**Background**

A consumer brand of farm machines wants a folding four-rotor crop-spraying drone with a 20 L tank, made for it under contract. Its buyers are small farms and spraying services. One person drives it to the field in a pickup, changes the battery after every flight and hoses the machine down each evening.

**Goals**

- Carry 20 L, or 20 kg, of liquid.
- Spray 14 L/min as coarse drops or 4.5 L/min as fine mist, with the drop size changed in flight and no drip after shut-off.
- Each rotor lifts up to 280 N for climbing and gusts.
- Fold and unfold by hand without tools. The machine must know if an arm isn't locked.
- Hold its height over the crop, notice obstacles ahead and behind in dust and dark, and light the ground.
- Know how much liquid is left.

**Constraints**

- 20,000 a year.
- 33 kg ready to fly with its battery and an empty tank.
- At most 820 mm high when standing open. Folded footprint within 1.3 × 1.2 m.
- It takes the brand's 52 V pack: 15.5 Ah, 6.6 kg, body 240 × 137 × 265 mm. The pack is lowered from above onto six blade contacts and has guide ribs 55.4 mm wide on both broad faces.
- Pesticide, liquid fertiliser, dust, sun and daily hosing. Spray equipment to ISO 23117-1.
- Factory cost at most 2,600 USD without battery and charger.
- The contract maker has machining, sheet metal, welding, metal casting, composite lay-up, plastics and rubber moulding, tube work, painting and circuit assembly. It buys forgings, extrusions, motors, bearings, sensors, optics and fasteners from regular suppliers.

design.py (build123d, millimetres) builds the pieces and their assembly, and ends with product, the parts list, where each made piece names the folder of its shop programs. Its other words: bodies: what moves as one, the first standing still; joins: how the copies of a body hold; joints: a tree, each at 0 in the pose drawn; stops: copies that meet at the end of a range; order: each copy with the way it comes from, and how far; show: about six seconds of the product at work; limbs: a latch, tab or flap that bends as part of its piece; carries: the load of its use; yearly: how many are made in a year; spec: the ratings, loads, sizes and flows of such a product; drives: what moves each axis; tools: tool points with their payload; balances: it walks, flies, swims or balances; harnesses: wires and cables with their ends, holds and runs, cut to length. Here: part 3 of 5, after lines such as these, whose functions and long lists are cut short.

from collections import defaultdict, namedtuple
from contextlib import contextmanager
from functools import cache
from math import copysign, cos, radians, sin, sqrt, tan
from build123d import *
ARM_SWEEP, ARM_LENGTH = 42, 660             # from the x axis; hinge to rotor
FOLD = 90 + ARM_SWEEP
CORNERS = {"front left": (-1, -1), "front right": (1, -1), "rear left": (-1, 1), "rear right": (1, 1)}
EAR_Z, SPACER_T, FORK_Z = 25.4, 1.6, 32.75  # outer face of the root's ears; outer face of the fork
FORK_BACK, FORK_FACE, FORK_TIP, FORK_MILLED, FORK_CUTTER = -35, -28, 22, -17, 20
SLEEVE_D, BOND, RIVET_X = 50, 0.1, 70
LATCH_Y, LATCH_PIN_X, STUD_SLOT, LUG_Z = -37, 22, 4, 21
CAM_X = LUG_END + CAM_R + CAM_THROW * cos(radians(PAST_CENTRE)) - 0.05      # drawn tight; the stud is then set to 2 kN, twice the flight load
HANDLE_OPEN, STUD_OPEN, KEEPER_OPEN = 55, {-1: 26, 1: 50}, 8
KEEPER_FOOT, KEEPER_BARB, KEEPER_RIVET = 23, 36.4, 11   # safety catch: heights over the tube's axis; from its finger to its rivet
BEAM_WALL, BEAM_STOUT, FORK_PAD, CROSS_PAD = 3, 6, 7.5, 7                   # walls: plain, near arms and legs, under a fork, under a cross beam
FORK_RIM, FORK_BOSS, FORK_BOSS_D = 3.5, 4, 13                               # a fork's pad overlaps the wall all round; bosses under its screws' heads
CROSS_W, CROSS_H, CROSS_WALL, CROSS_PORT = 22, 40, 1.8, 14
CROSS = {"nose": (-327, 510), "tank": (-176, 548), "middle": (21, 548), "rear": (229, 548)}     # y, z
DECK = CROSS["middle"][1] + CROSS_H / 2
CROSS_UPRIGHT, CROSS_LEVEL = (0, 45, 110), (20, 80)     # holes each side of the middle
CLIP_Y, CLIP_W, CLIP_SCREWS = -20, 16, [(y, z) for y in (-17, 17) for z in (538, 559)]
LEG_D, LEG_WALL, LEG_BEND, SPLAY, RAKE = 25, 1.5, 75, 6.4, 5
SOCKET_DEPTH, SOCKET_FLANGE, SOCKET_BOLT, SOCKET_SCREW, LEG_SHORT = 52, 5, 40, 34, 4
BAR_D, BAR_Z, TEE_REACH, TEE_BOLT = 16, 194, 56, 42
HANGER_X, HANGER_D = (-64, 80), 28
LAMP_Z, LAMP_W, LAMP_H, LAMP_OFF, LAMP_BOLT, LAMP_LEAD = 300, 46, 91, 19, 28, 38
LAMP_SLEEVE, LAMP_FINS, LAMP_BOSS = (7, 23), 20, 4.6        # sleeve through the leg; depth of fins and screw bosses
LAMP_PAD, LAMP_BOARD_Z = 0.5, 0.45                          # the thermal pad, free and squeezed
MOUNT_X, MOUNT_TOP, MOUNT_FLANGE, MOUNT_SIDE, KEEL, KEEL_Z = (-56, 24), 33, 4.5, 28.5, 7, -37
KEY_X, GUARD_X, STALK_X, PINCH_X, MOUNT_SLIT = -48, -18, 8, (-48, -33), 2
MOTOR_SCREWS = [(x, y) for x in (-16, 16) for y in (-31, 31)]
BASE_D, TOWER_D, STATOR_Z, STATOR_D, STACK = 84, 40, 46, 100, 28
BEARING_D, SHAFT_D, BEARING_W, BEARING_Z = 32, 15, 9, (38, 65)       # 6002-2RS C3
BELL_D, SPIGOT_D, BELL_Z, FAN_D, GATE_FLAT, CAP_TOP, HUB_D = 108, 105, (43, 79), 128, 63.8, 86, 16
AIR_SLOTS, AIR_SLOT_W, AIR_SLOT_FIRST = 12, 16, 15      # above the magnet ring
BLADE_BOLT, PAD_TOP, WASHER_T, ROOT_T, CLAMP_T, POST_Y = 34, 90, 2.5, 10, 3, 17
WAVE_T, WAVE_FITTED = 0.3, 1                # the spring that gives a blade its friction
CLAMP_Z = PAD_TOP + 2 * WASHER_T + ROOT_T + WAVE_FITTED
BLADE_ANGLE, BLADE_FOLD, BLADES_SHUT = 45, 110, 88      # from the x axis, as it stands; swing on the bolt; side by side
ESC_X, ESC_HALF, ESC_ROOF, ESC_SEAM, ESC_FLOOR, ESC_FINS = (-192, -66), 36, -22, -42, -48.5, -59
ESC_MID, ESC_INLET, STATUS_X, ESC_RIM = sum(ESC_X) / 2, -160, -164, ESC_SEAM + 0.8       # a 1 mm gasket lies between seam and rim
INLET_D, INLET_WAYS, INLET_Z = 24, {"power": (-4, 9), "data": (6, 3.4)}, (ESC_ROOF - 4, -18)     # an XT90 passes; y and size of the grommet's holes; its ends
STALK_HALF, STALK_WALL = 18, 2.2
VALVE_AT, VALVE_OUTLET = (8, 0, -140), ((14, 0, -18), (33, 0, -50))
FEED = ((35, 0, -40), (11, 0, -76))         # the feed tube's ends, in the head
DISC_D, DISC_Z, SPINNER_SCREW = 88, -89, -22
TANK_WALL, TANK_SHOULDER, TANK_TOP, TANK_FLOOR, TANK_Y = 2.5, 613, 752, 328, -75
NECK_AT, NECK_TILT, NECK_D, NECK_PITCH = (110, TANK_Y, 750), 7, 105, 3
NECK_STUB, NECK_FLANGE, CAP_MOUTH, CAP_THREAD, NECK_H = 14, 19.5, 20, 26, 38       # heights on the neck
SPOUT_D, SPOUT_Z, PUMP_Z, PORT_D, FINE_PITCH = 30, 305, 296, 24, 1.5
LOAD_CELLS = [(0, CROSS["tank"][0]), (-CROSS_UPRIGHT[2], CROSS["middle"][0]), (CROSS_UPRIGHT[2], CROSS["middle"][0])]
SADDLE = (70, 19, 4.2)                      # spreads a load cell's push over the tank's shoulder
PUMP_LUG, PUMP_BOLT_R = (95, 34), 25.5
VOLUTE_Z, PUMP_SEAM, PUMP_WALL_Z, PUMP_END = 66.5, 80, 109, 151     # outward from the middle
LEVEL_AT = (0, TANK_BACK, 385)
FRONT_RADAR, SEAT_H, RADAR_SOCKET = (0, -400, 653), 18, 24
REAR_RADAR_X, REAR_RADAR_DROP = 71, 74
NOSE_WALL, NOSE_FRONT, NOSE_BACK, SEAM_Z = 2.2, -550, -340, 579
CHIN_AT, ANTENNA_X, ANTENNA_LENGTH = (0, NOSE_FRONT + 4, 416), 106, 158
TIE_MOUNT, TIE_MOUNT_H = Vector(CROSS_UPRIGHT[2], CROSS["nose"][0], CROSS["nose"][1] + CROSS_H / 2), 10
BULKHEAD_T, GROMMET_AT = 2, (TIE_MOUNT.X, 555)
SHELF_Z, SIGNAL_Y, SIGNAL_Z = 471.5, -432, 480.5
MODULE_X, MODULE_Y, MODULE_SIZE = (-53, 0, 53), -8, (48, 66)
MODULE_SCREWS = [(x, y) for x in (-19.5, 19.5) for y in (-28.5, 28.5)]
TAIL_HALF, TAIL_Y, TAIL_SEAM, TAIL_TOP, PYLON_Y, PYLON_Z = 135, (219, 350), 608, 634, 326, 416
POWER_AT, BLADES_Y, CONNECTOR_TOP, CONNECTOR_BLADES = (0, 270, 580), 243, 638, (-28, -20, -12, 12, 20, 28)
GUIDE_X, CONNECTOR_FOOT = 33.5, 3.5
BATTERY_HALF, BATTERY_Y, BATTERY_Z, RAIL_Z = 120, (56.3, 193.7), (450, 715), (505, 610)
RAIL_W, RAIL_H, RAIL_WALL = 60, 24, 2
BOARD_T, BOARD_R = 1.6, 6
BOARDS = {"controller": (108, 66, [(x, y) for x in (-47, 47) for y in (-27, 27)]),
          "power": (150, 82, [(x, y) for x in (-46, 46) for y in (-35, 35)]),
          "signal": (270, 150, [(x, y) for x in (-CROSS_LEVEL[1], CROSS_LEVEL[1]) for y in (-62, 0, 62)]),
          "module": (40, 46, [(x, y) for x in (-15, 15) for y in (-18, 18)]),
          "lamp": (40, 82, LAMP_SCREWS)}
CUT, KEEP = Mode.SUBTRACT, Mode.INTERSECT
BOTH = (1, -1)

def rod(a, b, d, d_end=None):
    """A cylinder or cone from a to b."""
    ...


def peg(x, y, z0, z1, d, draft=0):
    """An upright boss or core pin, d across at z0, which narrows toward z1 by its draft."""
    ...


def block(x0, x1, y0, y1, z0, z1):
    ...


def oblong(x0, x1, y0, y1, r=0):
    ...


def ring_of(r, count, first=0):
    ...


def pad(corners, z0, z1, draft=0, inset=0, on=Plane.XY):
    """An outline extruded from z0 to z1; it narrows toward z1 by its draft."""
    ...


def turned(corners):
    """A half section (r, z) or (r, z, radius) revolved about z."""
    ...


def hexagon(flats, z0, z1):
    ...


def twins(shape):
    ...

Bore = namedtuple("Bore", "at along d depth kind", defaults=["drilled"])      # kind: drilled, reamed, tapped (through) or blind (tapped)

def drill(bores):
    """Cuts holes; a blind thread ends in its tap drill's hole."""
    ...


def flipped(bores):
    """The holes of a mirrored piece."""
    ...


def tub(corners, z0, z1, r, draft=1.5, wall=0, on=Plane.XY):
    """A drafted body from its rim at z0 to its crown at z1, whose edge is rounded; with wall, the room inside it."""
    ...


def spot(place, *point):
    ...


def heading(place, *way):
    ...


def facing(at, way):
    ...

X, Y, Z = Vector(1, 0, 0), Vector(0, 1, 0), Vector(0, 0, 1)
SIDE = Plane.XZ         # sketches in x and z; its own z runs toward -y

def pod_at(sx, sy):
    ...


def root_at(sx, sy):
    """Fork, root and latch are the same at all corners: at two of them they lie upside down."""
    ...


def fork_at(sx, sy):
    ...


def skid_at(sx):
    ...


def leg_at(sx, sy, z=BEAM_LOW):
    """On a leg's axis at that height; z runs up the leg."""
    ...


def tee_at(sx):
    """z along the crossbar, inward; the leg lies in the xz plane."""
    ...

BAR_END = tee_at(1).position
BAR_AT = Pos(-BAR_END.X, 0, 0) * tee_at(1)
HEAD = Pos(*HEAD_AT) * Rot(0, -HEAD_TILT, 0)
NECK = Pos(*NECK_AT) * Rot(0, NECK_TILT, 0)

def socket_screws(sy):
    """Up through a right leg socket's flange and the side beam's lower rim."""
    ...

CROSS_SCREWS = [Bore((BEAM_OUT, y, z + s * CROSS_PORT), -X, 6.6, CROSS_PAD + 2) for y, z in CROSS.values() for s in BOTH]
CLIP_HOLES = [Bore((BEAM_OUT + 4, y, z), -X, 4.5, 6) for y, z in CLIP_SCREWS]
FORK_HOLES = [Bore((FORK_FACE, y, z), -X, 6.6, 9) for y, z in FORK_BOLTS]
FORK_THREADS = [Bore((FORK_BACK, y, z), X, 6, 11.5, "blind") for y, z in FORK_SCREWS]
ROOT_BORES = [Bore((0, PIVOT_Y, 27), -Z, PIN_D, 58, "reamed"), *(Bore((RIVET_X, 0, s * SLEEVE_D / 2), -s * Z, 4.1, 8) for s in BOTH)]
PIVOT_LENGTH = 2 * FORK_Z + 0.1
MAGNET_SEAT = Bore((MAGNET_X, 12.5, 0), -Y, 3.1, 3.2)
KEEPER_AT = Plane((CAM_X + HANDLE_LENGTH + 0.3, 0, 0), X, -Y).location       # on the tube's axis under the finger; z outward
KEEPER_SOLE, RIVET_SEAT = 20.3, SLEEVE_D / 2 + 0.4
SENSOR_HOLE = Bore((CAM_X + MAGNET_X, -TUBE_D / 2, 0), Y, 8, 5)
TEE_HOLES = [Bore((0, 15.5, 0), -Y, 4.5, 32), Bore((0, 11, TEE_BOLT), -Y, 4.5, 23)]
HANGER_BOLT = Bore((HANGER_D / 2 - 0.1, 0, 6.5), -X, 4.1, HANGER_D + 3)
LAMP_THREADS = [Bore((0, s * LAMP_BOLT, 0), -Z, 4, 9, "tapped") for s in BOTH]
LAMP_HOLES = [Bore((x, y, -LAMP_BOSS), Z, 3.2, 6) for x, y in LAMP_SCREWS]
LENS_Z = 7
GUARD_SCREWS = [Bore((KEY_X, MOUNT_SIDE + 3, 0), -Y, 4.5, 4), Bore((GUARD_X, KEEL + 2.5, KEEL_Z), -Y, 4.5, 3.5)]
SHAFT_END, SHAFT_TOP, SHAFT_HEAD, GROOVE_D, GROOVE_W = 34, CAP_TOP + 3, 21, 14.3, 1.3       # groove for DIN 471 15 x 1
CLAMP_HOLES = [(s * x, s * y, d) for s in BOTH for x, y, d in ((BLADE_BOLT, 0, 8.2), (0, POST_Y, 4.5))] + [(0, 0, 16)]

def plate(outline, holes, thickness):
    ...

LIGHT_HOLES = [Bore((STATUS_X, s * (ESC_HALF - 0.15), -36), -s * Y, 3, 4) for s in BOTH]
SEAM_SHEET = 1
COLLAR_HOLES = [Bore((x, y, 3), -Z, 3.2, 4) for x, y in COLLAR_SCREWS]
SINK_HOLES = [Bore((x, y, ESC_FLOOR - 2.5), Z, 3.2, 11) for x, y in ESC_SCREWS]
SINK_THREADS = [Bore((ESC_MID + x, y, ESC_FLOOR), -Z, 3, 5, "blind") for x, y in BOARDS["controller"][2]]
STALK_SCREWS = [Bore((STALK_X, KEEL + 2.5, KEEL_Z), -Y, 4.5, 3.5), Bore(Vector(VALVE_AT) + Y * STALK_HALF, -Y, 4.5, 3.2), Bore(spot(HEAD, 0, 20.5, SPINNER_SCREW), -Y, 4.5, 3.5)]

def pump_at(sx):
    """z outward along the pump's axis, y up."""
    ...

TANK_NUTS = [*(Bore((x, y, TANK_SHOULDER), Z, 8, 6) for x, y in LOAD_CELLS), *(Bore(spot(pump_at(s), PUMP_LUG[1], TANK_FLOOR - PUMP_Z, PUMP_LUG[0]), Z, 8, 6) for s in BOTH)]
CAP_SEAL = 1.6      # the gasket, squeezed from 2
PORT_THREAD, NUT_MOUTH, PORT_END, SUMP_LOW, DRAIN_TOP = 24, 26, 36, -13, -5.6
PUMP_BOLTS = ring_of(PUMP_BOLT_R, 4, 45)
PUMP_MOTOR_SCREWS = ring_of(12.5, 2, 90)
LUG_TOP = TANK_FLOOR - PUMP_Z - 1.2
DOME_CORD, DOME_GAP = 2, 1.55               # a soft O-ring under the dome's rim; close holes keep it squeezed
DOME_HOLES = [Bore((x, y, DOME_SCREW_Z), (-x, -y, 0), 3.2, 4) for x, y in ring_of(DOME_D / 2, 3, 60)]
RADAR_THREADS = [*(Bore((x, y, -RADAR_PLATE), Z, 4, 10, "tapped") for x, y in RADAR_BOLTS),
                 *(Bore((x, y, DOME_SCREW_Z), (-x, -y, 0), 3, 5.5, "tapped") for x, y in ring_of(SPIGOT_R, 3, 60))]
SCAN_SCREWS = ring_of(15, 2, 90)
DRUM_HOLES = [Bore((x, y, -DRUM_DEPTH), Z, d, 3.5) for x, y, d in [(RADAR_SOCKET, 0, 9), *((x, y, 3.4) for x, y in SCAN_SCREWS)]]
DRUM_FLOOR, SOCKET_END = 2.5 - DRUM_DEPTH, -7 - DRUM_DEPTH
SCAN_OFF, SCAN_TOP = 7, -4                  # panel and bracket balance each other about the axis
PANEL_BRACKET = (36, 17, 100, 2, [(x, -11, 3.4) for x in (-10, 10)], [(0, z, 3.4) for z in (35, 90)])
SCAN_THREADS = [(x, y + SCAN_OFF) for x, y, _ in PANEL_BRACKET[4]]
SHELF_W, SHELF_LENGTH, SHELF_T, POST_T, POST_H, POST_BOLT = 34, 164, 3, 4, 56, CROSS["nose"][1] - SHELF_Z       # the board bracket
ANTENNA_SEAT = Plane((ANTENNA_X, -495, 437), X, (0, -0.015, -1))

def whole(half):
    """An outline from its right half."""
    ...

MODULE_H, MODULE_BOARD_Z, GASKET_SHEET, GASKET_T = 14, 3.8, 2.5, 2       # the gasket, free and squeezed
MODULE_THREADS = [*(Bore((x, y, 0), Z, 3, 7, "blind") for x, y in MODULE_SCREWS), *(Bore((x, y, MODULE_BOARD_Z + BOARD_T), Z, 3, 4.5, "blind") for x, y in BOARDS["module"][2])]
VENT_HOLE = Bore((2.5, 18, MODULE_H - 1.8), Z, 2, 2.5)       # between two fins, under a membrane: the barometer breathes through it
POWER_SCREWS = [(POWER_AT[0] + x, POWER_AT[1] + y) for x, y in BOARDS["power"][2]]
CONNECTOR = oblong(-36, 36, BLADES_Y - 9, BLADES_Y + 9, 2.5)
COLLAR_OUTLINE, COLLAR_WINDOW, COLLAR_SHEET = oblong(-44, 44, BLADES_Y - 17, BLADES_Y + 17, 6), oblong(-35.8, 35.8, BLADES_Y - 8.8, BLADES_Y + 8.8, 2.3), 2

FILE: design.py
def make_connector_collar():
    """Lies on the lid and hugs the battery connector."""
    with BuildPart() as collar:
        add(pad(COLLAR_OUTLINE, 0, COLLAR_SHEET))
        add(pad(COLLAR_WINDOW, 0, COLLAR_SHEET), mode=CUT)
    return collar.part


TAIL_SEAL, TAIL_SHEET = oblong(234, 316, -35, 3, 2), 3      # y, and height over the seam


def tail_ways(sx):
    """The holes in a tail seal, each slit to its lower edge: for the rear and the front power leads, and the loom."""
    return {1: (258, -19, 9), -1: (284, -19, 9), "loom": (302, -11, 8 if sx > 0 else 4.4)}


def tail_seal_at(sx):
    """On the inside of the tub's wall, over its notch."""
    return Pos(sx * (TAIL_HALF - NOSE_WALL), 0, TAIL_SEAM) * Rot(0, sx * 1.5, 0) * Plane.YZ.location * Pos(0, 0, -TAIL_SHEET * (sx > 0))


def make_tail_seal_right():
    return plate(TAIL_SEAL, tail_ways(1).values(), TAIL_SHEET)


def make_tail_seal_left():
    return plate(TAIL_SEAL, tail_ways(-1).values(), TAIL_SHEET)


RAIL_LENGTH = RAIL_Z[1] - RAIL_Z[0]
RAIL_BORES = [Bore((s * CROSS_LEVEL[0], 0, CROSS["middle"][1] - RAIL_Z[0]), Y, 4.5, 4) for s in BOTH]
CATCH_WINDOW = Bore((0, 0, RAIL_LENGTH - 18), Y, 12, 6)     # for the battery's own spring catch, which is left undrawn
RAIL = whole([(RAIL_W / 2, 0, 1), (RAIL_W / 2, RAIL_H, 0.5), (RAIL_W / 2 - RAIL_WALL, RAIL_H, 0.5), (RAIL_W / 2 - RAIL_WALL, RAIL_WALL, 1)])


def make_battery_rail():
    with BuildPart() as rail:
        add(pad(RAIL, 0, RAIL_LENGTH))
        drill([*RAIL_BORES, CATCH_WINDOW])
    return rail.part


def board(kind):
    width, length, holes = BOARDS[kind]
    modules = [(mx + x, MODULE_Y + y) for mx in MODULE_X for x, y in MODULE_SCREWS] * (kind == "signal")
    blades = [(x, BLADES_Y - POWER_AT[1], 4.5) for x in CONNECTOR_BLADES] * (kind == "power")
    return plate(oblong(-width / 2, width / 2, -length / 2, length / 2, BOARD_R), [(x, y, 3.2) for x, y in holes + modules] + blades, BOARD_T)


def make_controller_board():
    return board("controller")


def make_power_board():
    return board("power")


def make_signal_board():
    return board("signal")


def make_avionics_board():
    return board("module")


def make_radio_board():
    return board("module")


def make_spray_board():
    return board("module")


def make_lamp_board():
    return board("lamp")


# ---------------------------------------------------------------- bought parts

def unit(solids, less=()):
    with BuildPart() as part:
        add(solids)
        if less:
            add(less, mode=CUT)
    return part.part


HEADS = {"Cap screw": ("ISO4762 M", {3: (5.5, 3, 2.5), 4: (7, 4, 3), 5: (8.5, 5, 4), 6: (10, 6, 5)}),            # across, high, key
         "Button screw": ("ISO7380 M", {3: (5.7, 1.65, 2), 4: (7.6, 2.2, 2.5), 5: (9.5, 2.75, 3), 6: (10.5, 3.3, 4), 8: (14, 4.4, 5)}),
         "Tapping screw": ("TAPPING ", {2.9: (5.5, 2.4, 2), 3.5: (6.6, 2.9, 2.5)})}
NUTS = {4: (7, 3.2, 5), 5: (8, 4.7, 6.2), 6: (10, 5.2, 7)}                                                        # flats, hexagon, high


def make_screw(kind, d, length):
    across, high, key = HEADS[kind][1][d]
    head = [(across / 2, high, 0.3)] if kind == "Cap screw" else [(across / 2, 0.2 * high), (0.42 * across, 0.75 * high, high), (0.22 * across, high)]
    point = (0.1 * d, 0.8 * d) if kind == "Tapping screw" else (0.38 * d, 0.12 * d)
    return unit(turned([(0, -length), (point[0], -length), (d / 2, point[1] - length), (d / 2, 0), (across / 2, 0), *head, (0, high)]), hexagon(key, 0.4 * high, high))


def make_lock_nut(d):
    flats, low, high = NUTS[d]
    return unit([hexagon(flats, 0, low), peg(0, 0, low, high, flats - 0.5, 15)], peg(0, 0, 0, high, d))


def make_o_ring(bore, cord):
    with BuildPart() as ring:
        Torus((bore + cord) / 2, cord / 2)
    return ring.part


BLIND_RIVET_D = 4  # body diameter
BLIND_RIVET_GRIP = 5.75  # sleeve and tube
BLIND_RIVET_HEAD = 8.4  # head diameter
BLIND_RIVET_RIM = 0.59  # thickness of the head's rim, over the sheet
BLIND_RIVET_CROWN = 1.7  # height of the head over the sheet
BLIND_RIVET_SINK = 0.0  # depth of the 120 degree countersink, 0 for a dome head
BLIND_RIVET_BULB = 5.8  # diameter of the set blind end
BLIND_RIVET_MANDREL = 2.45  # mandrel diameter


def make_blind_rivet_body():
    bore, back = BLIND_RIVET_MANDREL / 2, -BLIND_RIVET_GRIP
    with BuildPart() as body:
        with BuildSketch(Plane.XZ):
            with BuildLine():
                Polyline((BLIND_RIVET_HEAD / 2, BLIND_RIVET_RIM), (BLIND_RIVET_HEAD / 2, 0), (BLIND_RIVET_D / 2, -BLIND_RIVET_SINK), (BLIND_RIVET_D / 2, back))
                Spline((BLIND_RIVET_D / 2, back), (BLIND_RIVET_BULB / 2, back - 0.4 * BLIND_RIVET_D), (0.54 * BLIND_RIVET_D, back - BLIND_RIVET_D), tangents=((1, 0), (-0.2, -1)))  # swollen by the mandrel
                Polyline((0.54 * BLIND_RIVET_D, back - BLIND_RIVET_D), (bore, back - BLIND_RIVET_D), (bore, BLIND_RIVET_CROWN))
                ThreePointArc((bore, BLIND_RIVET_CROWN), (0.32 * BLIND_RIVET_HEAD, BLIND_RIVET_RIM + 0.72 * (BLIND_RIVET_CROWN - BLIND_RIVET_RIM)), (BLIND_RIVET_HEAD / 2, BLIND_RIVET_RIM))
            make_face()
        revolve(axis=Axis.Z)
    return body.part


def make_blind_rivet_mandrel():
    top, tail = 0.3 * BLIND_RIVET_CROWN, -BLIND_RIVET_GRIP - BLIND_RIVET_D
    with BuildPart() as mandrel:
        with Locations((0, 0, (top + tail) / 2)):
            Cylinder(BLIND_RIVET_MANDREL / 2, top - tail)  # broken off inside the head
        with Locations((0, 0, tail - 0.2 * BLIND_RIVET_D)):
            Cylinder(0.46 * BLIND_RIVET_D, 0.4 * BLIND_RIVET_D)
        fillet(mandrel.edges().group_by(Axis.Z)[0], 0.25 * BLIND_RIVET_D)
    return mandrel.part


def make_blade_spring():
    wave = (WAVE_FITTED - WAVE_T) / 2
    rim = lambda r: Edge.make_spline([(x, y, wave + wave * cos(radians(30 * k))) for k, (x, y) in enumerate(ring_of(r, 36))], periodic=True)
    return unit(Solid.extrude(Face.make_surface_from_curves(rim(6.5), rim(12)), Z * WAVE_T))


def make_circlip():
    return unit([peg(0, 0.44, 0, 1, GROOVE_D + 3.5), block(-5, 5, -10, -6, 0, 1)], [peg(0, 0, 0, 1, GROOVE_D), block(-1.65, 1.65, -11, 0, 0, 1), *twins(peg(3.3, -8.4, 0, 1, 1.7))])


STATOR_TEETH, TOOTH_W, SHOE_W, SHOE_R = 36, 3.5, 6.6, 48.3      # insulated laminations of 0.2
POLES, MAGNET_W, MAGNET_R = 42, 6.4, (50.5, 52.6)
RING_KEYS, RING_KEY_W, RING_KEY_H = 3, 15.4, 3.5                # lugs in the ring's bore


def make_stator():
    side = [(30, TOOTH_W / 2), (SHOE_R, TOOTH_W / 2), (SHOE_R + 0.5, SHOE_W / 2), (49.8, SHOE_W / 2)]
    tooth = pad([*((x, -y) for x, y in side), (STATOR_D / 2, 0), *side[::-1]], STATOR_Z, STATOR_Z + STACK)
    return unit([peg(0, 0, STATOR_Z, STATOR_Z + STACK, 68), *(Rot(0, 0, 360 / STATOR_TEETH * k) * tooth for k in range(STATOR_TEETH))], peg(0, 0, 0, 99, TOWER_D + 0.04))


def make_winding():
    """Each coil widens with its slot."""
    coil = pad([(35, -2.65), (47, -3.7), (47, 3.7), (35, 2.65)], STATOR_Z - 2.5, STATOR_Z + STACK + 2.5) - block(30, 50, -TOOTH_W / 2, TOOTH_W / 2, STATOR_Z, STATOR_Z + STACK)
    return unit([turned(oblong(31, 37, STATOR_Z - 4, STATOR_Z - 1)), *(Rot(0, 0, 360 / STATOR_TEETH * k) * coil for k in range(STATOR_TEETH))])


def make_magnet_ring():
    """Pressed onto the cap's spigot, which centres it; its lugs stand in the cap's air slots and carry the torque."""
    magnets = [Rot(0, 0, 360 / POLES * k) * block(*MAGNET_R, -MAGNET_W / 2, MAGNET_W / 2, STATOR_Z, STATOR_Z + STACK) for k in range(POLES)]
    key = block(*MAGNET_R, -RING_KEY_W / 2, RING_KEY_W / 2, BELL_Z[1] - RING_KEY_H, BELL_Z[1])
    return unit([turned(oblong(SPIGOT_D / 2 - 0.045, BELL_D / 2, *BELL_Z)), *magnets, *(Rot(0, 0, AIR_SLOT_FIRST + 360 / RING_KEYS * k) * key for k in range(RING_KEYS))])


def make_atomizer_motor():
    return unit(turned([(2.6, -70), (8, -70), (8, -42), (18, -40), (18, -6), (0, -6), (0, -12), (2.6, -12)]), [rod((0, s * 12, SPINNER_SCREW), (0, s * 19, SPINNER_SCREW), 4) for s in BOTH])


def make_atomizer_shaft():
    return unit(peg(0, 0, -12.1, DISC_Z + 3, 5), [block(2, 3, -3, 3, DISC_Z, DISC_Z + 15), peg(0, 0, DISC_Z, DISC_Z + 10, 3)])


VALVE_INLET = (6, 0, 38)


def make_valve():
    half = STALK_HALF - STALK_WALL
    return unit([pad(oblong(-14, 16, -22, 22, 4), -half, half, on=SIDE), peg(VALVE_INLET[0], 0, 20, VALVE_INLET[2], 14), rod(*VALVE_OUTLET, 12)],
                [peg(VALVE_INLET[0], 0, -12, VALVE_INLET[2], 5), rod((VALVE_INLET[0], 0, -4.5), Vector(VALVE_OUTLET[1]) * 1.1, 5), *(rod((0, s * 9, 0), (0, s * 17, 0), 4) for s in BOTH)])


def make_pump_motor():
    return unit(peg(0, 0, PUMP_WALL_Z, PUMP_END - 4, 35), [peg(0, 0, PUMP_WALL_Z, 140, 5.1), *(peg(x, y, PUMP_WALL_Z, PUMP_WALL_Z + 6, 3) for x, y in PUMP_MOTOR_SCREWS)])


def make_pump_shaft():
    return unit(peg(0, 0, 101, 139.9, 5), block(2, 3, -3, 3, 100, 108))


def make_outer_magnet():
    return unit(turned([(0, 101), (12.7, 101), (12.7, 81.5), (17.6, 81.5), (17.6, 103.6), (4.5, 103.6), (4.5, 108), (0, 108)]), peg(0, 0, 100, 108, 4.97) - block(2, 3, -3, 3, 100, 108))


def make_spindle():
    return unit([peg(0, 0, 67.7, 69.7, 7), peg(0, 0, 69, 98, 4)])


def make_strainer():
    slots = [Rot(0, 0, 30 * k) * block(-12, 12, -1.5, 1.5, 4, 34) for k in range(6)]
    return unit(turned([(9, -3), (13, -3), (13, -1.5), (10.2, -1.5), (10.2, 0.2), (10.45, 0.6), (9.9, 3), (9.9, 38), (0, 38), (0, 36.5), (9, 36.5)]), slots)


def make_vent():
    return unit(turned([(0, -5), (5, -5), (5.5, -3), (4, -3), (4, 0), (11, 0), (10, 7, 2), (0, 7)]))


def make_tank_nut():
    return unit(turned([(2.5, -1.2), (6.5, -1.2), (6.5, 0), (4, 0), (4, TANK_WALL + 0.1), (5.5, TANK_WALL + 0.1), (5.5, 4), (4, 5), (4, 13), (0, 13), (0, 11), (2.5, 11)]))


CELL_H = TANK_SHOULDER - SADDLE[2] - DECK


def make_load_cell():
    return unit([hexagon(19, 0, 9), peg(0, 0, 9, CELL_H - 5, 22), hexagon(17, CELL_H - 5, CELL_H), peg(0, 0, CELL_H, CELL_H + 12, 5)], peg(0, 0, 0, 12, 5))


def make_level_sensor():
    return unit(turned([(0, -16), (4, -16), (6, -12), (7.2, -4.2), (6.3, -3.4), (6.3, 0), (11, 0), (11, 6), (0, 6)]))


METER_AT, METER_IN, METER_OUT = (0, CROSS["middle"][0] - 3, DECK - CROSS_H), (52, 0, -62), (92, 0, -24)


def make_flow_meter():
    ports = lambda d: twins(peg(METER_IN[0], 0, METER_OUT[2] + 3, METER_IN[2], d + 2)) + twins(rod((METER_IN[0], 0, METER_OUT[2]), METER_OUT, d))
    return unit([pad(oblong(-74, 74, -44, 0, 6), -13, 13, on=SIDE), *ports(14)], [*ports(6), *twins(peg(CROSS_UPRIGHT[1], 3, 0, -12, 5))])


def make_scan_motor():
    """Flat motor with its driver, the fixed power coil round it, and an M8 socket below."""
    return unit([turned([(0, DRUM_FLOOR), (30, DRUM_FLOOR), (30, -20), (23, -20), (23, -26), (15, -26), (15, -12), (2.6, -12), (2.6, -22), (0, -22)]), peg(RADAR_SOCKET, 0, DRUM_FLOOR, SOCKET_END, 8)],
                [peg(x, y, DRUM_FLOOR, DRUM_FLOOR + 6, 3) for x, y in SCAN_SCREWS])


def make_scan_rotor():
    return unit(turned([(0, -21.9), (2.55, -21.9), (2.55, -11), (15.5, -11), (15.5, -24), (18.5, -24), (18.5, -18), (30, -18), (30, -13), (18.5, -13), (18.5, SCAN_TOP), (0, SCAN_TOP)]),
                [peg(x, y, SCAN_TOP, SCAN_TOP - 5, 3) for x, y in SCAN_THREADS])


def make_radar_panel():
    patches = [block(x - 3, x + 3, -14.3, -13, z - 3, z + 3) for x in range(-24, 25, 12) for z in range(40, 101, 20)]
    return unit([pad(oblong(-36, 36, 18, 118, 3), 2, 14, on=SIDE), *patches], [rod((x, 0, z), (x, -9, z), 3) for x, z, _ in PANEL_BRACKET[5]])


def make_plug():
    return unit(turned([(0, 5), (4, 5), (4, 0), (5.5, 0), (5.5, 9), (4.5, 10), (4.5, 20), (3.2, 28), (0, 28)]))


def make_light_pipe():
    return unit(turned([(0, -4), (1.48, -4), (1.48, 0), (2.2, 0), (2.2, 1, 0.8), (0, 1)]))


def make_compass():
    return unit(tub(oblong(11.5, 26, 19, 47, 4), -1.6, -13, 2, 0, on=SIDE))


def make_camera():
    """The lens looks along z; the body's front is z = 0."""
    return unit([block(-7.5, 7.5, -7.5, 7.5, -6, 0), turned([(0, 0), (6, 0), (6, 3), (4.4, 3), (4, 2.2), (0, 3)])])


def make_rod_antenna():
    return unit(turned([(0, -9), (4, -9), (4, 0), (7, 0), (7, 3), (5, 5), (4.4, ANTENNA_LENGTH, 3), (0, ANTENNA_LENGTH)]))


def make_antenna_nut():
    return unit(hexagon(13, 0, 4), peg(0, 0, 0, 4, 8))


def make_gnss_antenna():
    return unit([pad(oblong(-16, 16, -26, 26, 3), 0, -5), block(-12, 12, -18, 18, -5, -8)])


SENSOR_DEEP = 4


def make_arm_sensor():
    """Its rubber barb snaps in behind the tube's wall."""
    return unit(turned([(0, -SENSOR_DEEP), (3.6, -SENSOR_DEEP), (4.4, -2.4), (4.4, -2), (3.98, -2), (3.98, 0), (5, 0), (5, 2, 0.8), (0, 2)]))


RUBBER_GROMMET_HOLE = 40  # hole in the panel
RUBBER_GROMMET_T = 2  # panel thickness
RUBBER_GROMMET_BORE = 32  # bore, for the cable
RUBBER_GROMMET_OD = 48  # flange diameter
RUBBER_GROMMET_F = 2.2  # flange thickness, each side
RUBBER_GROMMET_H = 6.4  # height over all
RUBBER_GROMMET_SKIN = 0  # skin that closes the bore at the outer face, 0 if open

def make_rubber_grommet_grommet():
    with BuildPart() as grommet:
        with Locations((0, 0, RUBBER_GROMMET_F / 2), (0, 0, -RUBBER_GROMMET_T - RUBBER_GROMMET_F / 2)):
            Cylinder(RUBBER_GROMMET_OD / 2, RUBBER_GROMMET_F)
        fillet(grommet.edges(), 0.4 * RUBBER_GROMMET_F)
        with Locations((0, 0, -RUBBER_GROMMET_T / 2)):
            Cylinder(RUBBER_GROMMET_HOLE / 2, RUBBER_GROMMET_T)  # the groove that the panel sits in
        with Locations((0, 0, RUBBER_GROMMET_F - RUBBER_GROMMET_SKIN)):
            Cylinder(RUBBER_GROMMET_BORE / 2, RUBBER_GROMMET_H - RUBBER_GROMMET_SKIN, align=(Align.CENTER, Align.CENTER, Align.MAX), mode=Mode.SUBTRACT)
        rims = grommet.edges().filter_by(GeomType.CIRCLE).filter_by(lambda e: abs(e.radius - RUBBER_GROMMET_BORE / 2) < 0.01).sort_by(Axis.Z)
        fillet(rims[:1] if RUBBER_GROMMET_SKIN else rims, 0.2 * RUBBER_GROMMET_F)
    return grommet.part


def make_inlet_grommet():
    """With a hole each for the power and the data leads."""
    (low, top), r = INLET_Z, INLET_D / 2
    return unit(turned([(0, low), (r + 2, low), (r + 2, ESC_ROOF - 2), (r + 0.15, ESC_ROOF - 2), (r + 0.15, top - 1), (r - 0.6, top), (0, top)]),
                [peg(0, y, low, top, d) for y, d in INLET_WAYS.values()])


def make_tie_mount():
    """A bridge on a split, barbed peg."""
    foot = turned([(0, -15), (2.3, -15), (3.15, -12), (3.15, -11.7), (2.7, -11.7), (2.7, 0), (0, 0)]) & block(-4, 4, -1.6, 1.6, -16, 0)
    return unit([pad(oblong(-5, 5, -7, 7, 2), 0, TIE_MOUNT_H), foot], [block(-6, 6, -3.2, 3.2, TIE_MOUNT_H - 5, TIE_MOUNT_H - 2), block(-1.3, 1.3, -4, 4, -16, 0)])


HEADER_H = 2.5


def make_board_header():
    return unit([block(-9.5, 9.5, -1.7, 1.7, 0, HEADER_H), block(-8.9, 8.9, -0.8, 0.8, 0, 2 * HEADER_H)])


def make_module_socket():
    return unit(block(-9.5, 9.5, -1.7, 1.7, HEADER_H, MODULE_BOARD_Z + GASKET_T), block(-9, 9, -0.85, 0.85, 0, 2 * HEADER_H + 0.2))


def pad_pattern(kind):
    """Outline and holes of the thermal pad under a board."""
    width, length, holes = BOARDS[kind]
    return oblong(-width / 2, width / 2, -length / 2, length / 2, BOARD_R), [(x, y, 3.4) for x, y in holes] + [(0, LAMP_LEAD - 1.5, 6)] * (kind == "lamp")


def make_thermal_pad():
    return plate(*pad_pattern("controller"), 1)


def make_lamp_pad():
    return plate(*pad_pattern("lamp"), LAMP_PAD)


def make_battery_connector():
    """Two feet take the power board's front screws. The contacts float in the housing; two pins find the battery before the blades do."""
    foot, top = POWER_AT[2] + BOARD_T, CONNECTOR_TOP
    blades = [pad([(x - 1, top), (x + 1, top), (x + 1, top + 19), (x + 0.3, top + 22), (x - 0.3, top + 22), (x - 1, top + 19)], -BLADES_Y - 7, 7 - BLADES_Y, on=SIDE) for x in CONNECTOR_BLADES]
    guides = twins(Pos(GUIDE_X, BLADES_Y, top) * turned([(0, 0), (2, 0), (2, 24), (0.5, 29), (0, 29)]))
    feet = twins(pad(oblong(30, POWER_SCREWS[2][0] + 4.5, POWER_SCREWS[2][1] - 4.5, BLADES_Y, 2), foot, foot + CONNECTOR_FOOT))
    return unit([pad(CONNECTOR, foot, top), *blades, *guides, *feet], [peg(x, y, foot, foot + CONNECTOR_FOOT, 3.2) for x, y in POWER_SCREWS if y < BLADES_Y])


def make_battery():
    (front, back), (low, top), middle = BATTERY_Y, BATTERY_Z, sum(BATTERY_Y) / 2
    handle = pad(oblong(-75, 75, top - 20, top + 32, 14), -middle - 13, -middle + 13, on=SIDE) - pad(oblong(-58, 58, top - 30, top + 18, 8), -300, 0, on=SIDE)
    vents = [block(s * (BATTERY_HALF - 3), s * 130, y - 3, y + 3, low + 30, top - 50) for s in BOTH for y in range(80, 171, 15)]
    return unit([tub(oblong(-BATTERY_HALF, BATTERY_HALF, front, back, 14), low, top, 8, 0), handle, tub(oblong(-55, 55, back - 20, BLADES_Y + 20, 10), CONNECTOR_TOP + 1, top - 6, 6, 0),
                 pad(oblong(-27.7, 27.7, front - 9, back + 9, 3), RAIL_Z[0] + 5, RAIL_Z[1]), pad(oblong(-34, 34, front - 9, back + 9, 3), RAIL_Z[1], RAIL_Z[1] + 30)],
                [*vents, *(block(x - 1.03, x + 1.03, BLADES_Y - 7.5, BLADES_Y + 7.5, CONNECTOR_TOP, CONNECTOR_TOP + 24) for x in CONNECTOR_BLADES),
                 *twins(Pos(GUIDE_X, BLADES_Y, CONNECTOR_TOP) * turned([(0, 0), (3.6, 0), (2.1, 3.5), (2.1, 31), (0, 31)]))])


# ---------------------------------------------------------------- assembly: each copy with its place, its body and its way in

PLACES, BODIES, SCREWS = defaultdict(list), defaultdict(list), {}
ORDER, JOINS, JOINTS, LIMBS, STOPS, DRIVES = [], [], [], [], [], []
BENCHES, MOVES_WITH, NAMED = [ORDER], ["frame"], {}
HERE = Location()


def put(piece, place=HERE, way=None, travel=40, **words):
    """The next copy of a piece; it comes in along its own z unless way says otherwise."""
    PLACES[piece].append(place)
    copy = f"{piece}-{len(PLACES[piece])}"
    BODIES[MOVES_WITH[-1]].append(copy)
    BENCHES[-1].append({"put": [copy]} | (words or ({"from": way or heading(place, Z), "travel": travel} if BENCHES[-1] else {})))
    return copy


def along_with(piece, place):
    """A further part of the bought unit that has just been put."""
    copy = put(piece, place)
    BENCHES[-1][-2]["put"] += BENCHES[-1][-1]["put"]
    BENCHES[-1].pop()
    return copy


@contextmanager
def body(name):
    MOVES_WITH.append(name)
    yield
    MOVES_WITH.pop()


@contextmanager
def group(name, way, travel):
    BENCHES.append([])
    yield
    steps = BENCHES.pop()
    BENCHES[-1] += [{"group": name, "steps": steps}, {"put": ["@" + name], "from": way, "travel": travel}]


def screw(kind, d, length, place):
    name = f"{kind} {'M' * (kind != 'Tapping screw')}{d}x{length}"
    SCREWS[name] = {"bought": f"{HEADS[kind][0]}{d}x{length}" + " with locking patch" * (kind != "Tapping screw"), "material": "stainless steel A2", "finish": "blackened steel"}
    return put(name, place, travel=length + 2)


def head_of(bore, place=HERE, proud=0):
    """Where the head of a screw in that hole bears."""
    return place * facing(bore.at, -Vector(bore.along)) * Pos(0, 0, proud)


def bolt(kind, d, length, place, grip, *detour):
    screw(kind, d, length, place)
    put(f"Lock nut M{d}", place * Pos(0, 0, -grip) * Rot(180, 0, 0), path=[heading(place, -Z) * (length - grip + 1), *detour])


def join(a, b, how):
    JOINS.append([a, b, how])


def rivet(seat):
    join(put("Blind rivet", seat, travel=15), along_with("Blind rivet mandrel", seat), "crimp")


def hinge(name, on, place, **words):
    JOINTS.append({"name": name, "type": "hinge", "on": on, "moves": name, "at": place.position, "axis": heading(place, Z), **words})


def drive(joint, fixed, moving, rated, peak, rpm):
    DRIVES.append({"joint": joint, "by": [fixed, moving], "rated": rated, "peak": peak, "speed": 6 * rpm})


SIDES = {1: "right", -1: "left"}
OVER = Rot(180, 0, 0)


def handed(bores, sx):
    return bores if sx > 0 else flipped(bores)


def fit_side(sx):
    put(f"Side beam {SIDES[sx]}")
    for sy in (-1, 1):
        fork = fork_at(sx, sy)
        NAMED["fork", sx, sy] = put("Hinge fork", fork, heading(fork, X))
        for b in FORK_HOLES:
            bolt("Cap screw", 6, 25, head_of(b, fork), FORK_FACE - FORK_BACK + FORK_PAD)
        for b in FORK_THREADS:
            screw("Cap screw", 6, 20, head_of(b, fork, FORK_PAD + FORK_BOSS))
    clip = Pos(0, CLIP_Y, 0) * Rot(0, 0, 90 - 90 * sx)
    NAMED["clip", sx] = put("Arm clip", clip, sx * X)
    for b in CLIP_HOLES:
        bolt("Button screw", 4, 14, head_of(b, clip), 4 + BEAM_WALL)


def fit_frame():
    fit_side(1)
    for name, (y, z) in CROSS.items():
        NAMED["cross", name] = put("Cross beam", Pos(0, y, z), -X, 60)
    with group("left side", -X, 60):
        fit_side(-1)
    for b in CROSS_SCREWS + flipped(CROSS_SCREWS):
        screw("Button screw", 6, 20, head_of(b))
    for name, s in (("middle", 1), ("rear", -1)):
        rail = Pos(0, CROSS[name][0] + s * CROSS_W / 2, RAIL_Z[0]) * Rot(0, 0, 90 - 90 * s)
        put("Battery rail", rail, s * Y)
        for b in RAIL_BORES:
            bolt("Button screw", 4, 30, rail * facing(Vector(b.at) + Y * RAIL_WALL, Y), RAIL_WALL + CROSS_W)
    put("Flow meter", Pos(*METER_AT), -Z, 60)
    for s in BOTH:
        screw("Button screw", 5, 50, Pos(s * CROSS_UPRIGHT[1], CROSS["middle"][0], DECK))


RADAR_AT = {"front": Pos(*FRONT_RADAR) * Rot(0, 0, -90),
            "rear": Plane((REAR_RADAR_X, BAR_END.Y, BAR_Z), heading(BAR_AT, X), -X).location * Pos(-REAR_RADAR_DROP, 0, 0)}
RADAR_PLUG = Pos(RADAR_SOCKET, 0, SOCKET_END + 5) * OVER


def fit_radar(which):
    at = RADAR_AT[which]
    put("Radar base", at)
    motor = NAMED["scan", which] = put("Scan motor", at, travel=60)
    with body(f"{which} radar"):
        rotor = NAMED["scan rotor", which] = along_with("Scan rotor", at)
        bracket = at * Pos(0, SCAN_OFF, SCAN_TOP)
        put("Panel bracket", bracket)
        for x, y, _ in PANEL_BRACKET[4]:
            screw("Button screw", 3, 6, bracket * Pos(x, y, PANEL_BRACKET[3]))
        NAMED["panel", which] = put("Radar panel", bracket, heading(at, -Y), 20)
        for x, z, _ in PANEL_BRACKET[5]:
            screw("Button screw", 3, 8, bracket * facing((x, 0, z), Y))
    for b in DRUM_HOLES[1:]:
        screw("Button screw", 3, 8, head_of(b, at))
    NAMED["plug", which] = put("Radar plug", at * RADAR_PLUG, travel=15)
    put("Dome seal", at * Pos(0, 0, -DOME_GAP / 2), travel=130)
    put(f"{which.title()} dome", at, travel=125)
    for b in DOME_HOLES:
        put("Sealing washer", head_of(b, at, -0.3), travel=10)
        screw("Button screw", 3, 8, head_of(b, at, 0.7))
    hinge(f"{which} radar", "frame", at)
    drive(f"{which} radar", motor, rotor, 0.03, 0.08, 900)


def lamp_at(sx):
    leg = leg_at(sx, -1, LAMP_Z)
    return leg * Pos(0, -LAMP_OFF, 0) * Rot(90, 0, 0)


def fit_skid(sx):
    skid = NAMED["skid", sx] = put("Skid", skid_at(sx))
    for sy in BOTH:
        join(put("Skid foot", skid_at(sx) * facing((0, sy * 200, 0), sy * Y), along=skid), skid, "glue")
    for sy in (-1, 1):
        socket = leg_at(sx, sy) * Rot(0, 0, 90 - 90 * sx)
        put("Leg socket " + "AB"[sx * sy > 0], socket, travel=60)
        bolt("Button screw", 4, 40, socket * facing((15.7, 0, -SOCKET_BOLT), X), 31.4)
    lamp = lamp_at(sx)
    with group(f"{SIDES[sx]} lamp", heading(lamp, Z), 30):
        put("Lamp base", lamp)
        put("Lamp pad", lamp)
        NAMED["lamp", sx] = put("Lamp board", lamp * Pos(0, 0, LAMP_BOARD_Z))
        with group(f"{SIDES[sx]} lamp cover", heading(lamp, Z), 30):
            join(put("Lamp cover", lamp), put("Lamp lens", lamp * Pos(0, 0, LENS_Z), heading(lamp, -Z), 20), "weld")
        for b in LAMP_HOLES:
            screw("Tapping screw", 2.9, 13, head_of(b, lamp))
    for b in LAMP_THREADS:
        behind = lamp * Pos(0, b.at[1], -LAMP_OFF - LEG_D / 2 - 0.08) * OVER
        put("Lamp sleeve", behind * Pos(0, 0, -LAMP_SLEEVE[1]), travel=25)
        screw("Button screw", 4, 30, behind)


def fit_landing_gear():
    radar = RADAR_AT["rear"]
    with group("landing gear", -Z, 60):
        put("Crossbar", BAR_AT)
        put("Crossbar sleeve", BAR_AT, X, 320)
        hangers = [Plane((x, BAR_END.Y, BAR_Z), heading(BAR_AT, X).cross(X), X).location for x in HANGER_X]
        put("Radar steady", hangers[0], -X, 160)
        with group("rear radar", X, 280):
            fit_radar("rear")
            put("Radar hanger", hangers[1], X, 50)
            for b in RADAR_THREADS[:4]:
                screw("Button screw", 4, 12, head_of(b, radar, 4))
        for place in hangers:
            bolt("Button screw", 4, 35, head_of(HANGER_BOLT, place, 0.03), HANGER_D - 0.14)
        for sx in BOTH:
            with group(f"{SIDES[sx]} skid", sx * X, 60):
                fit_skid(sx)
            tee = tee_at(sx)
            clamp = put("Tee clamp A", tee, heading(tee, Y))
            put("Tee clamp B", tee, heading(tee, -Y))
            for b, length in zip(TEE_HOLES, (40, 30)):
                bolt("Button screw", 4, length, head_of(b, tee), 2 * b.at[1])
            if sx > 0:
                join(put("Compass", tee, heading(tee, Y)), clamp, "glue")
    for sx in BOTH:
        for b in handed(socket_screws(-1) + socket_screws(1), sx):
            bolt("Cap screw", 5, 20, head_of(b, proud=SOCKET_FLANGE), SOCKET_FLANGE + BEAM_STOUT, X * -sx * 35)


def fit_motor(name, pod):
    up, down = heading(pod, Z), heading(pod, -Z)
    base = put("Motor base", pod)
    inner = []
    for z, way in zip(BEARING_Z, (down, up)):
        if inner:       # the shaft's press force goes through the inner rings and this spacer, not through the balls
            with body(f"{name} rotor"):
                put("Bearing spacer", pod * Pos(0, 0, BEARING_Z[0] + BEARING_W))
        join(put("Bearing outer ring", pod * Pos(0, 0, z), way, 20), base, "press")
        with body(f"{name} rotor"):
            inner.append(along_with("Bearing inner ring", pod * Pos(0, 0, z)))
    stator = put("Stator", pod)
    NAMED["winding", name] = along_with("Winding", pod)
    join(stator, base, "glue")
    with body(f"{name} rotor"):
        with group(f"{name} bell", up, 60):
            bell = pod * BELL_TURN[CORNERS[name][0] * CORNERS[name][1]]
            cap = NAMED["cap", name] = put("Rotor cap", bell)
            ring, shaft = put("Magnet ring", bell, down, 20), put("Motor shaft", pod, up, 65)
        put("Circlip", pod * Pos(0, 0, BEARING_Z[0] - 1.1), down, 10)
    for a, b in ((ring, cap), (shaft, cap), (shaft, inner[0]), (shaft, inner[1])):
        join(a, b, "press")
    drive(f"{name} rotor", stator, ring, 8, 14, 2800)       # capped by the speed controller, clear of the blades' flutter


def fit_arm(name, sx, sy):
    root, fork, pod, arm = root_at(sx, sy), fork_at(sx, sy), pod_at(sx, sy), f"{name} arm"
    out, pivot = heading(root, X), fork if sx * sy < 0 else fork * OVER
    with body(arm), group(arm, out, 60):
        sleeve_ = NAMED["root", name] = put("Arm root", root)
        tube = NAMED["tube", name] = put(f"Arm tube {name}", pod, out, 70)
        join(tube, sleeve_, "glue")
        for b in ROOT_BORES[1:]:
            rivet(head_of(b, root, RIVET_SEAT - SLEEVE_D / 2))
        with group(f"{name} drive", out, 90):
            fit_motor(name, pod)
            mount = NAMED["mount", name] = put("Motor mount", pod, heading(pod, -Z), 20)
            for x, y in MOTOR_SCREWS:
                screw("Cap screw", 5, 12, pod * Pos(x, y, MOUNT_TOP - MOUNT_FLANGE) * OVER)
        for x in PINCH_X:
            screw("Cap screw", 4, 14, pod * facing((x, -KEEL, KEEL_Z), -Y))
        join(mount, tube, "clamp")
    for z in (EAR_Z + 0.03, -EAR_Z - 0.03 - SPACER_T):
        put("Hinge spacer", fork * Pos(0, 0, z), heading(fork, Y))
    put("Pivot pin", pivot * Pos(0, 0, FORK_Z), travel=70)
    screw("Button screw", 5, 10, pivot * Pos(0, 0, FORK_Z - PIVOT_LENGTH) * OVER)


def fit_latch(name, sx, sy):
    """Once the loom lies in the arm: the sensor, the latch over it, and the keeper against the shut handle."""
    root, arm, sleeve_, tube = root_at(sx, sy), f"{name} arm", NAMED["root", name], NAMED["tube", name]
    swing, cam, catch, out = root * Pos(LATCH_PIN_X, LATCH_Y, 0), root * Pos(CAM_X, LATCH_Y, 0), root * KEEPER_AT, heading(root, X)
    with body(arm):
        NAMED["sensor", name] = put("Arm sensor", head_of(SENSOR_HOLE, root), travel=6)
    join(NAMED["sensor", name], tube, "snap")
    with body(f"{name} stud"):
        put("Long latch pin", swing, heading(root, Z) * -sx * sy, 50)
        with group(f"{name} latch", out, 12):
            with body(f"{name} handle"):
                handle = put("Latch handle", cam)
                join(put("Arm magnet", head_of(MAGNET_SEAT, cam, -3.15), travel=8), handle, "glue")
            put("Short latch pin", cam, travel=45)
            stud = put("Latch stud", swing * facing((-4, 0, 0), X), -out, 20)
    with body(arm):
        keeper = put("Latch keeper", catch, travel=25)
        rivet(catch * Pos(KEEPER_RIVET, 0, RIVET_SEAT))
    LIMBS.append({"name": f"{name} keeper", "of": keeper, "box": [[-2, -7, KEEPER_FOOT + 0.3], [3, 7, KEEPER_BARB + 8]], "at": spot(catch, 1, 0, KEEPER_FOOT + 0.3),
                  "axis": heading(catch, Y), "range": [0, KEEPER_OPEN]})
    hinge(f"{name} stud", "frame", swing * OVER, range=[0, STUD_OPEN[sy]], after={f"{name} keeper": KEEPER_OPEN, f"{name} handle": HANDLE_OPEN}, holds_by=[handle, sleeve_])
    hinge(f"{name} handle", f"{name} stud", cam * OVER, range=[0, HANDLE_OPEN], after={f"{name} keeper": KEEPER_OPEN}, holds_by=[handle, sleeve_])
    hinge(arm, "frame", fork_at(sx, sy), range=[0, FOLD], after=before_folding(name), holds_by=[handle, sleeve_])
    STOPS.extend([{"joint": arm, "at": 0, "between": [sleeve_, NAMED["fork", sx, sy]]}, {"joint": arm, "at": FOLD, "between": [tube, NAMED["clip", sx]]},
                  {"joint": f"{name} handle", "at": 0, "between": [handle, tube]}, {"joint": f"{name} handle", "at": HANDLE_OPEN, "between": [handle, stud]}])


def before_folding(name):
    """The latch is open and the blades lie side by side; the front arms fold first."""
    sx, sy = CORNERS[name]
    ready = {f"{name} keeper": KEEPER_OPEN, f"{name} handle": HANDLE_OPEN, f"{name} stud": STUD_OPEN[sy],
             f"{name} blade 1": -BLADES_SHUT, f"{name} blade 2": BLADES_SHUT, f"{name} rotor": PARKED[sy]}
    front = name.replace("rear", "front")
    return ready if sy < 0 else before_folding(front) | {f"{front} arm": FOLD} | ready


def fit_atomizer(name, sx):
    pod = pod_at(sx, 1)
    head, side = pod * HEAD, heading(pod, Y)
    with group(f"{name} stalk", side, 40):
        NAMED["stalk", sx] = put("Stalk A", pod)
        NAMED["valve", sx] = put("Valve", pod * Pos(*VALVE_AT), -side)
        motor = NAMED["spinner", sx] = put("Atomizer motor", head, -side)
        with body(f"{SIDES[sx]} disc"):
            shaft = along_with("Atomizer shaft", head)
        NAMED["feed", sx] = put("Feed tube", head * facing(FEED[1], Vector(FEED[0]) - FEED[1]), -side)
        join(NAMED["feed", sx], NAMED["stalk", sx], "glue")
        for b in STALK_SCREWS[1:]:
            screw("Button screw", 4, 8, head_of(b, pod))
    screw("Button screw", 4, 8, head_of(STALK_SCREWS[0], pod))
    put("Stalk B", pod, -side)
    for x, y, z in (b.at for b in STALK_SCREWS):
        screw("Button screw", 4, 8, pod * facing((x, -y, z), -Y))
    with body(f"{SIDES[sx]} disc"):
        with group(f"{name} disc", heading(head, -Z), 30):
            join(put("Lower disc", head * Pos(0, 0, DISC_Z)), put("Upper disc", head * Pos(0, 0, DISC_Z + 9)), "weld")
        screw("Button screw", 3, 8, head * Pos(0, 0, DISC_Z) * OVER)
    hinge(f"{SIDES[sx]} disc", f"{name} arm", head)
    drive(f"{SIDES[sx]} disc", motor, shaft, 0.12, 0.3, 14000)


def fit_pod(name, sx, sy):
    pod = pod_at(sx, sy)
    with body(f"{name} arm"):
        down, tube = heading(pod, -Z), NAMED["tube", name]
        case = put("Controller case", pod, down)
        for b in LIGHT_HOLES:
            join(put("Light pipe", head_of(b, pod), travel=8), case, "glue")
        put("Controller collar", pod)
        for b in COLLAR_HOLES:
            screw("Tapping screw", 2.9, 13, head_of(b, pod))
        join(case, tube, "clamp")
        NAMED["inlet", name], NAMED["outlet", name] = put("Inlet grommet", pod * Pos(ESC_INLET, 0, 0), down), put("Phase grommet", pod, down)
        join(NAMED["inlet", name], case, "press")
        join(NAMED["outlet", name], case, "glue")
        with group(f"{name} controller", down, 30):
            put("Controller heat sink", pod)
            put("Controller gasket", pod * Pos(0, 0, (ESC_SEAM + ESC_RIM - SEAM_SHEET) / 2))
            put("Thermal pad", pod * Pos(ESC_MID, 0, ESC_FLOOR))
            NAMED["controller", name] = put("Controller board", pod * Pos(ESC_MID, 0, ESC_FLOOR + 0.9))
            for b in SINK_THREADS:
                screw("Button screw", 3, 6, head_of(b, pod, 0.9 + BOARD_T))
        for b in SINK_HOLES:
            screw("Tapping screw", 2.9, 19, head_of(b, pod))
        if sy > 0:
            fit_atomizer(name, sx)
        for half, s in (("A", 1), ("B", -1)):
            if s < 0 > sy:
                put("Pod bumper", pod, heading(pod, -Y))
            put("Guard " + half, pod, heading(pod, s * Y), 70)
            for (x, y, z), length in zip((b.at for b in GUARD_SCREWS), (12, 8)):
                screw("Button screw", 4, length, pod * facing((x, s * y, z), s * Y))


def fit_blades(name, sx, sy):
    """Seen from above, the front left and rear right rotors turn anticlockwise."""
    hand, pod = sx * sy, pod_at(sx, sy)
    hub, spin = pod * BELL_TURN[hand], HERE if hand > 0 else OVER
    hinge(f"{name} rotor", f"{name} arm", pod * spin)
    with body(f"{name} rotor"):
        for k in (1, 2):
            at = hub * Rot(0, 0, 180 * k + 180) * Pos(BLADE_BOLT, 0, PAD_TOP)
            put("Blade bush", at)
            washer = put("Blade washer", at)
            with body(f"{name} blade {k}"), group(f"{name} blade {k}", heading(at, Z), 40):
                turn, seat = "CCW" if hand > 0 else "CW", at * Pos(0, 0, WASHER_T + ROOT_T / 2)
                core, blade = put(f"Blade core {turn}", seat), put(f"Blade {turn}", seat)
            join(blade, core, "overmould")
            put("Blade washer", at * Pos(0, 0, WASHER_T + ROOT_T))
            put("Blade spring", at * Pos(0, 0, 2 * WASHER_T + ROOT_T))
            hinge(f"{name} blade {k}", f"{name} rotor", at * spin, range=[-BLADE_FOLD, BLADE_FOLD], holds_by=[washer, blade])
        put("Blade clamp", hub * Pos(0, 0, CLAMP_Z))
        for x, y, d in CLAMP_HOLES[:4]:
            screw("Button screw", *((8, 30) if x else (4, 10)), hub * Pos(x, y, CLAMP_Z + CLAMP_T))


BELL_TURN = {hand: Rot(0, 0, hand * (180 - BLADE_ANGLE - ARM_SWEEP)) for hand in BOTH}
PARKED, STOWED = {-1: 135, 1: 150}, {-1: 153, 1: 166}


def antenna_seat(sx):
    return Pos((sx - 1) * ANTENNA_X, 0, 0) * ANTENNA_SEAT.location


def fit_antenna(key, place, wall):
    NAMED[key] = put("Rod antenna", place, travel=15)
    put("Antenna nut", place * Pos(0, 0, -wall) * OVER, travel=10)


def fit_tail():
    with group("tail", Z, 330):
        NAMED["tub"] = put("Tail tub")
        for sx in BOTH:
            fit_antenna(("antenna", sx, 1), Pos(sx * (ANTENNA_X + 4), PYLON_Y, PYLON_Z) * OVER, NOSE_WALL)
        with group("power board", Z, 50):
            join(put("Power board", Pos(*POWER_AT)), put("Battery connector"), "solder")
        for x, y in POWER_SCREWS:
            length, foot = (13, CONNECTOR_FOOT) if y < BLADES_Y else (9.5, 0)
            screw("Tapping screw", 2.9, length, Pos(x, y, POWER_AT[2] + BOARD_T + foot))
    for s in BOTH:
        bolt("Button screw", 5, 50, Pos(s * CROSS_UPRIGHT[2], CROSS["rear"][0], DECK + NOSE_WALL), CROSS_H + NOSE_WALL)


SIGNAL = Pos(0, SIGNAL_Y, SIGNAL_Z)
WALL_AT = Pos(0, NOSE_BACK + BULKHEAD_T, 0) * SIDE.location
CONNECTOR_Y = -16


def fit_electronics():
    put("Bulkhead", WALL_AT, -Y, 80)
    for s in BOTH:
        put("Grommet", WALL_AT * Pos(s * GROMMET_AT[0], GROMMET_AT[1], BULKHEAD_T), travel=15)
        bolt("Button screw", 4, 30, facing((s * CROSS_LEVEL[0], NOSE_BACK, CROSS["nose"][1]), -Y), BULKHEAD_T + CROSS_W)
        NAMED["tie mount", s] = put("Tie mount", Pos(s * TIE_MOUNT.X, TIE_MOUNT.Y, TIE_MOUNT.Z), travel=10)
        join(NAMED["tie mount", s], NAMED["cross", "nose"], "snap")
        put("Board bracket", Pos(s * CROSS_LEVEL[1], NOSE_BACK, SHELF_Z), -Y)
        bolt("Button screw", 4, 35, facing((s * CROSS_LEVEL[1], NOSE_BACK - POST_T - 0.05, CROSS["nose"][1]), -Y), POST_T + 0.05 + BULKHEAD_T + CROSS_W)
    for x, y in BOARDS["signal"][2]:
        put("Board spacer", SIGNAL * Pos(x, y, -6), travel=15)
    with group("module stack", Z, 20):
        signal = put("Signal board", SIGNAL)
        for kind, x in zip(("Radio", "Avionics", "Spray"), MODULE_X):
            at = SIGNAL * Pos(x, MODULE_Y, BOARD_T)
            join(put("Board header", at * Pos(0, CONNECTOR_Y, 0)), signal, "solder")
            put("Module gasket", at * Pos(0, 0, (GASKET_T - GASKET_SHEET) / 2))
            cover = at * Pos(0, 0, GASKET_T)
            with group(f"{kind.lower()} module", Z, 30):
                join(put("Module cover", cover), put("Vent membrane", head_of(VENT_HOLE, cover), travel=15), "glue")
                module = put(f"{kind} board", cover * Pos(0, 0, MODULE_BOARD_Z), -Z, 20)
                join(put("Module socket", at * Pos(0, CONNECTOR_Y, 0), -Z, 10), module, "solder")
                for b in MODULE_THREADS[4:]:
                    screw("Button screw", 3, 5, head_of(b, cover, BOARD_T))
            for b in MODULE_THREADS[:4]:
                screw("Button screw", 3, 8, head_of(b, cover, GASKET_T + BOARD_T))
    for x, y in BOARDS["signal"][2]:
        NAMED["last board screw"] = screw("Button screw", 3, 12, SIGNAL * Pos(x, y, BOARD_T))


def volute_at(sx):
    """Both outlets point aft."""
    return pump_at(sx) * Rot(0, 0, 90 - 90 * sx)


def fit_pump(sx):
    at, name, out = pump_at(sx), f"{SIDES[sx]} pump", sx * X
    put("Port seal", at * Pos(0, 0, PORT_END + 0.8), travel=10)
    put("Union nut", at, travel=20)
    with group(name, out, 60):
        put("Pump housing", at)
        motor = NAMED["pump", sx] = put("Pump motor", at, travel=20)
        with body(name):
            shaft = along_with("Pump shaft", at)
        for x, y in PUMP_MOTOR_SCREWS:
            screw("Button screw", 3, 8, at * Pos(x, y, PUMP_WALL_Z - 3) * OVER)
        with body(name):
            join(put("Outer magnet", at, -out), shaft, "press")
        with group(f"{name} wet end", -out, 30):
            can = put("Pump can", at)
            with body(name), group(f"{name} impeller", -out, 30):
                join(put("Impeller", at), put("Inner magnet", at * Pos(0, 0, 81.5), travel=15), "glue")
            join(put("Spindle", at, -out), can, "glue")
            put("Pump seal", at * Pos(0, 0, 75.8), -out, 20)
        NAMED["volute", sx] = put("Pump volute", volute_at(sx), -out, 30)
        put("Pump cover", at, travel=45)
        for x, y in PUMP_BOLTS:
            screw("Tapping screw", 2.9, 22, at * Pos(x, y, VOLUTE_Z) * OVER)
            screw("Tapping screw", 2.9, 9.5, at * Pos(x, y, PUMP_WALL_Z + 3))
    screw("Button screw", 5, 12, at * facing((PUMP_LUG[1], LUG_TOP - 3.9, PUMP_LUG[0]), -Y))
    hinge(name, "frame", at)
    drive(name, motor, shaft, 0.085, 0.2, 12000)


def fit_tank():
    sump = Pos(0, TANK_Y, PUMP_Z)
    with group("tank", Z, 330):
        tank = put("Tank")
        for b in TANK_NUTS:
            join(put("Tank rivet nut", Pos(b.at), -Z, 20), tank, "crimp")
        join(put("Level sensor", facing(LEVEL_AT, Y), travel=20), tank, "press")
        for x, y in LOAD_CELLS:
            put("Tank saddle", Pos(x, y, TANK_SHOULDER), -Z, 10)
            put("Load cell", Pos(x, y, DECK), -Z, 15)
        join(put("Neck ring", NECK, travel=15), tank, "weld")
        join(outlet := put("Sump", sump, -Z, 20), tank, "weld")
        join(put("Strainer", Pos(0, TANK_Y, SPOUT_Z), -Z, 65), outlet, "press")
        put("Drain seal", sump * Pos(0, 0, SUMP_LOW - 0.8), -Z, 10)
        put("Drain plug", sump, -Z, 15)
    for x, y in LOAD_CELLS:
        screw("Button screw", 5, 50, Pos(x, y, DECK - CROSS_H) * OVER)
    for sx in BOTH:
        fit_pump(sx)
    with body("cap"), group("cap", heading(NECK, Z), 30):
        put("Tank cap", NECK)
        put("Cap gasket", NECK * Pos(0, 0, NECK_H + CAP_SEAL - 2), heading(NECK, -Z))
        put("Vent valve", NECK * Pos(0, 0, NECK_H + CAP_SEAL + 3), travel=15)
    JOINTS.append({"name": "cap", "type": "screw", "on": "frame", "moves": "cap", "at": NECK_AT, "axis": heading(NECK, Z), "pitch": NECK_PITCH, "range": [0, 1620], "comes_out": True})


CHIN_FACE = Plane(CHIN_AT, X, -Y).location
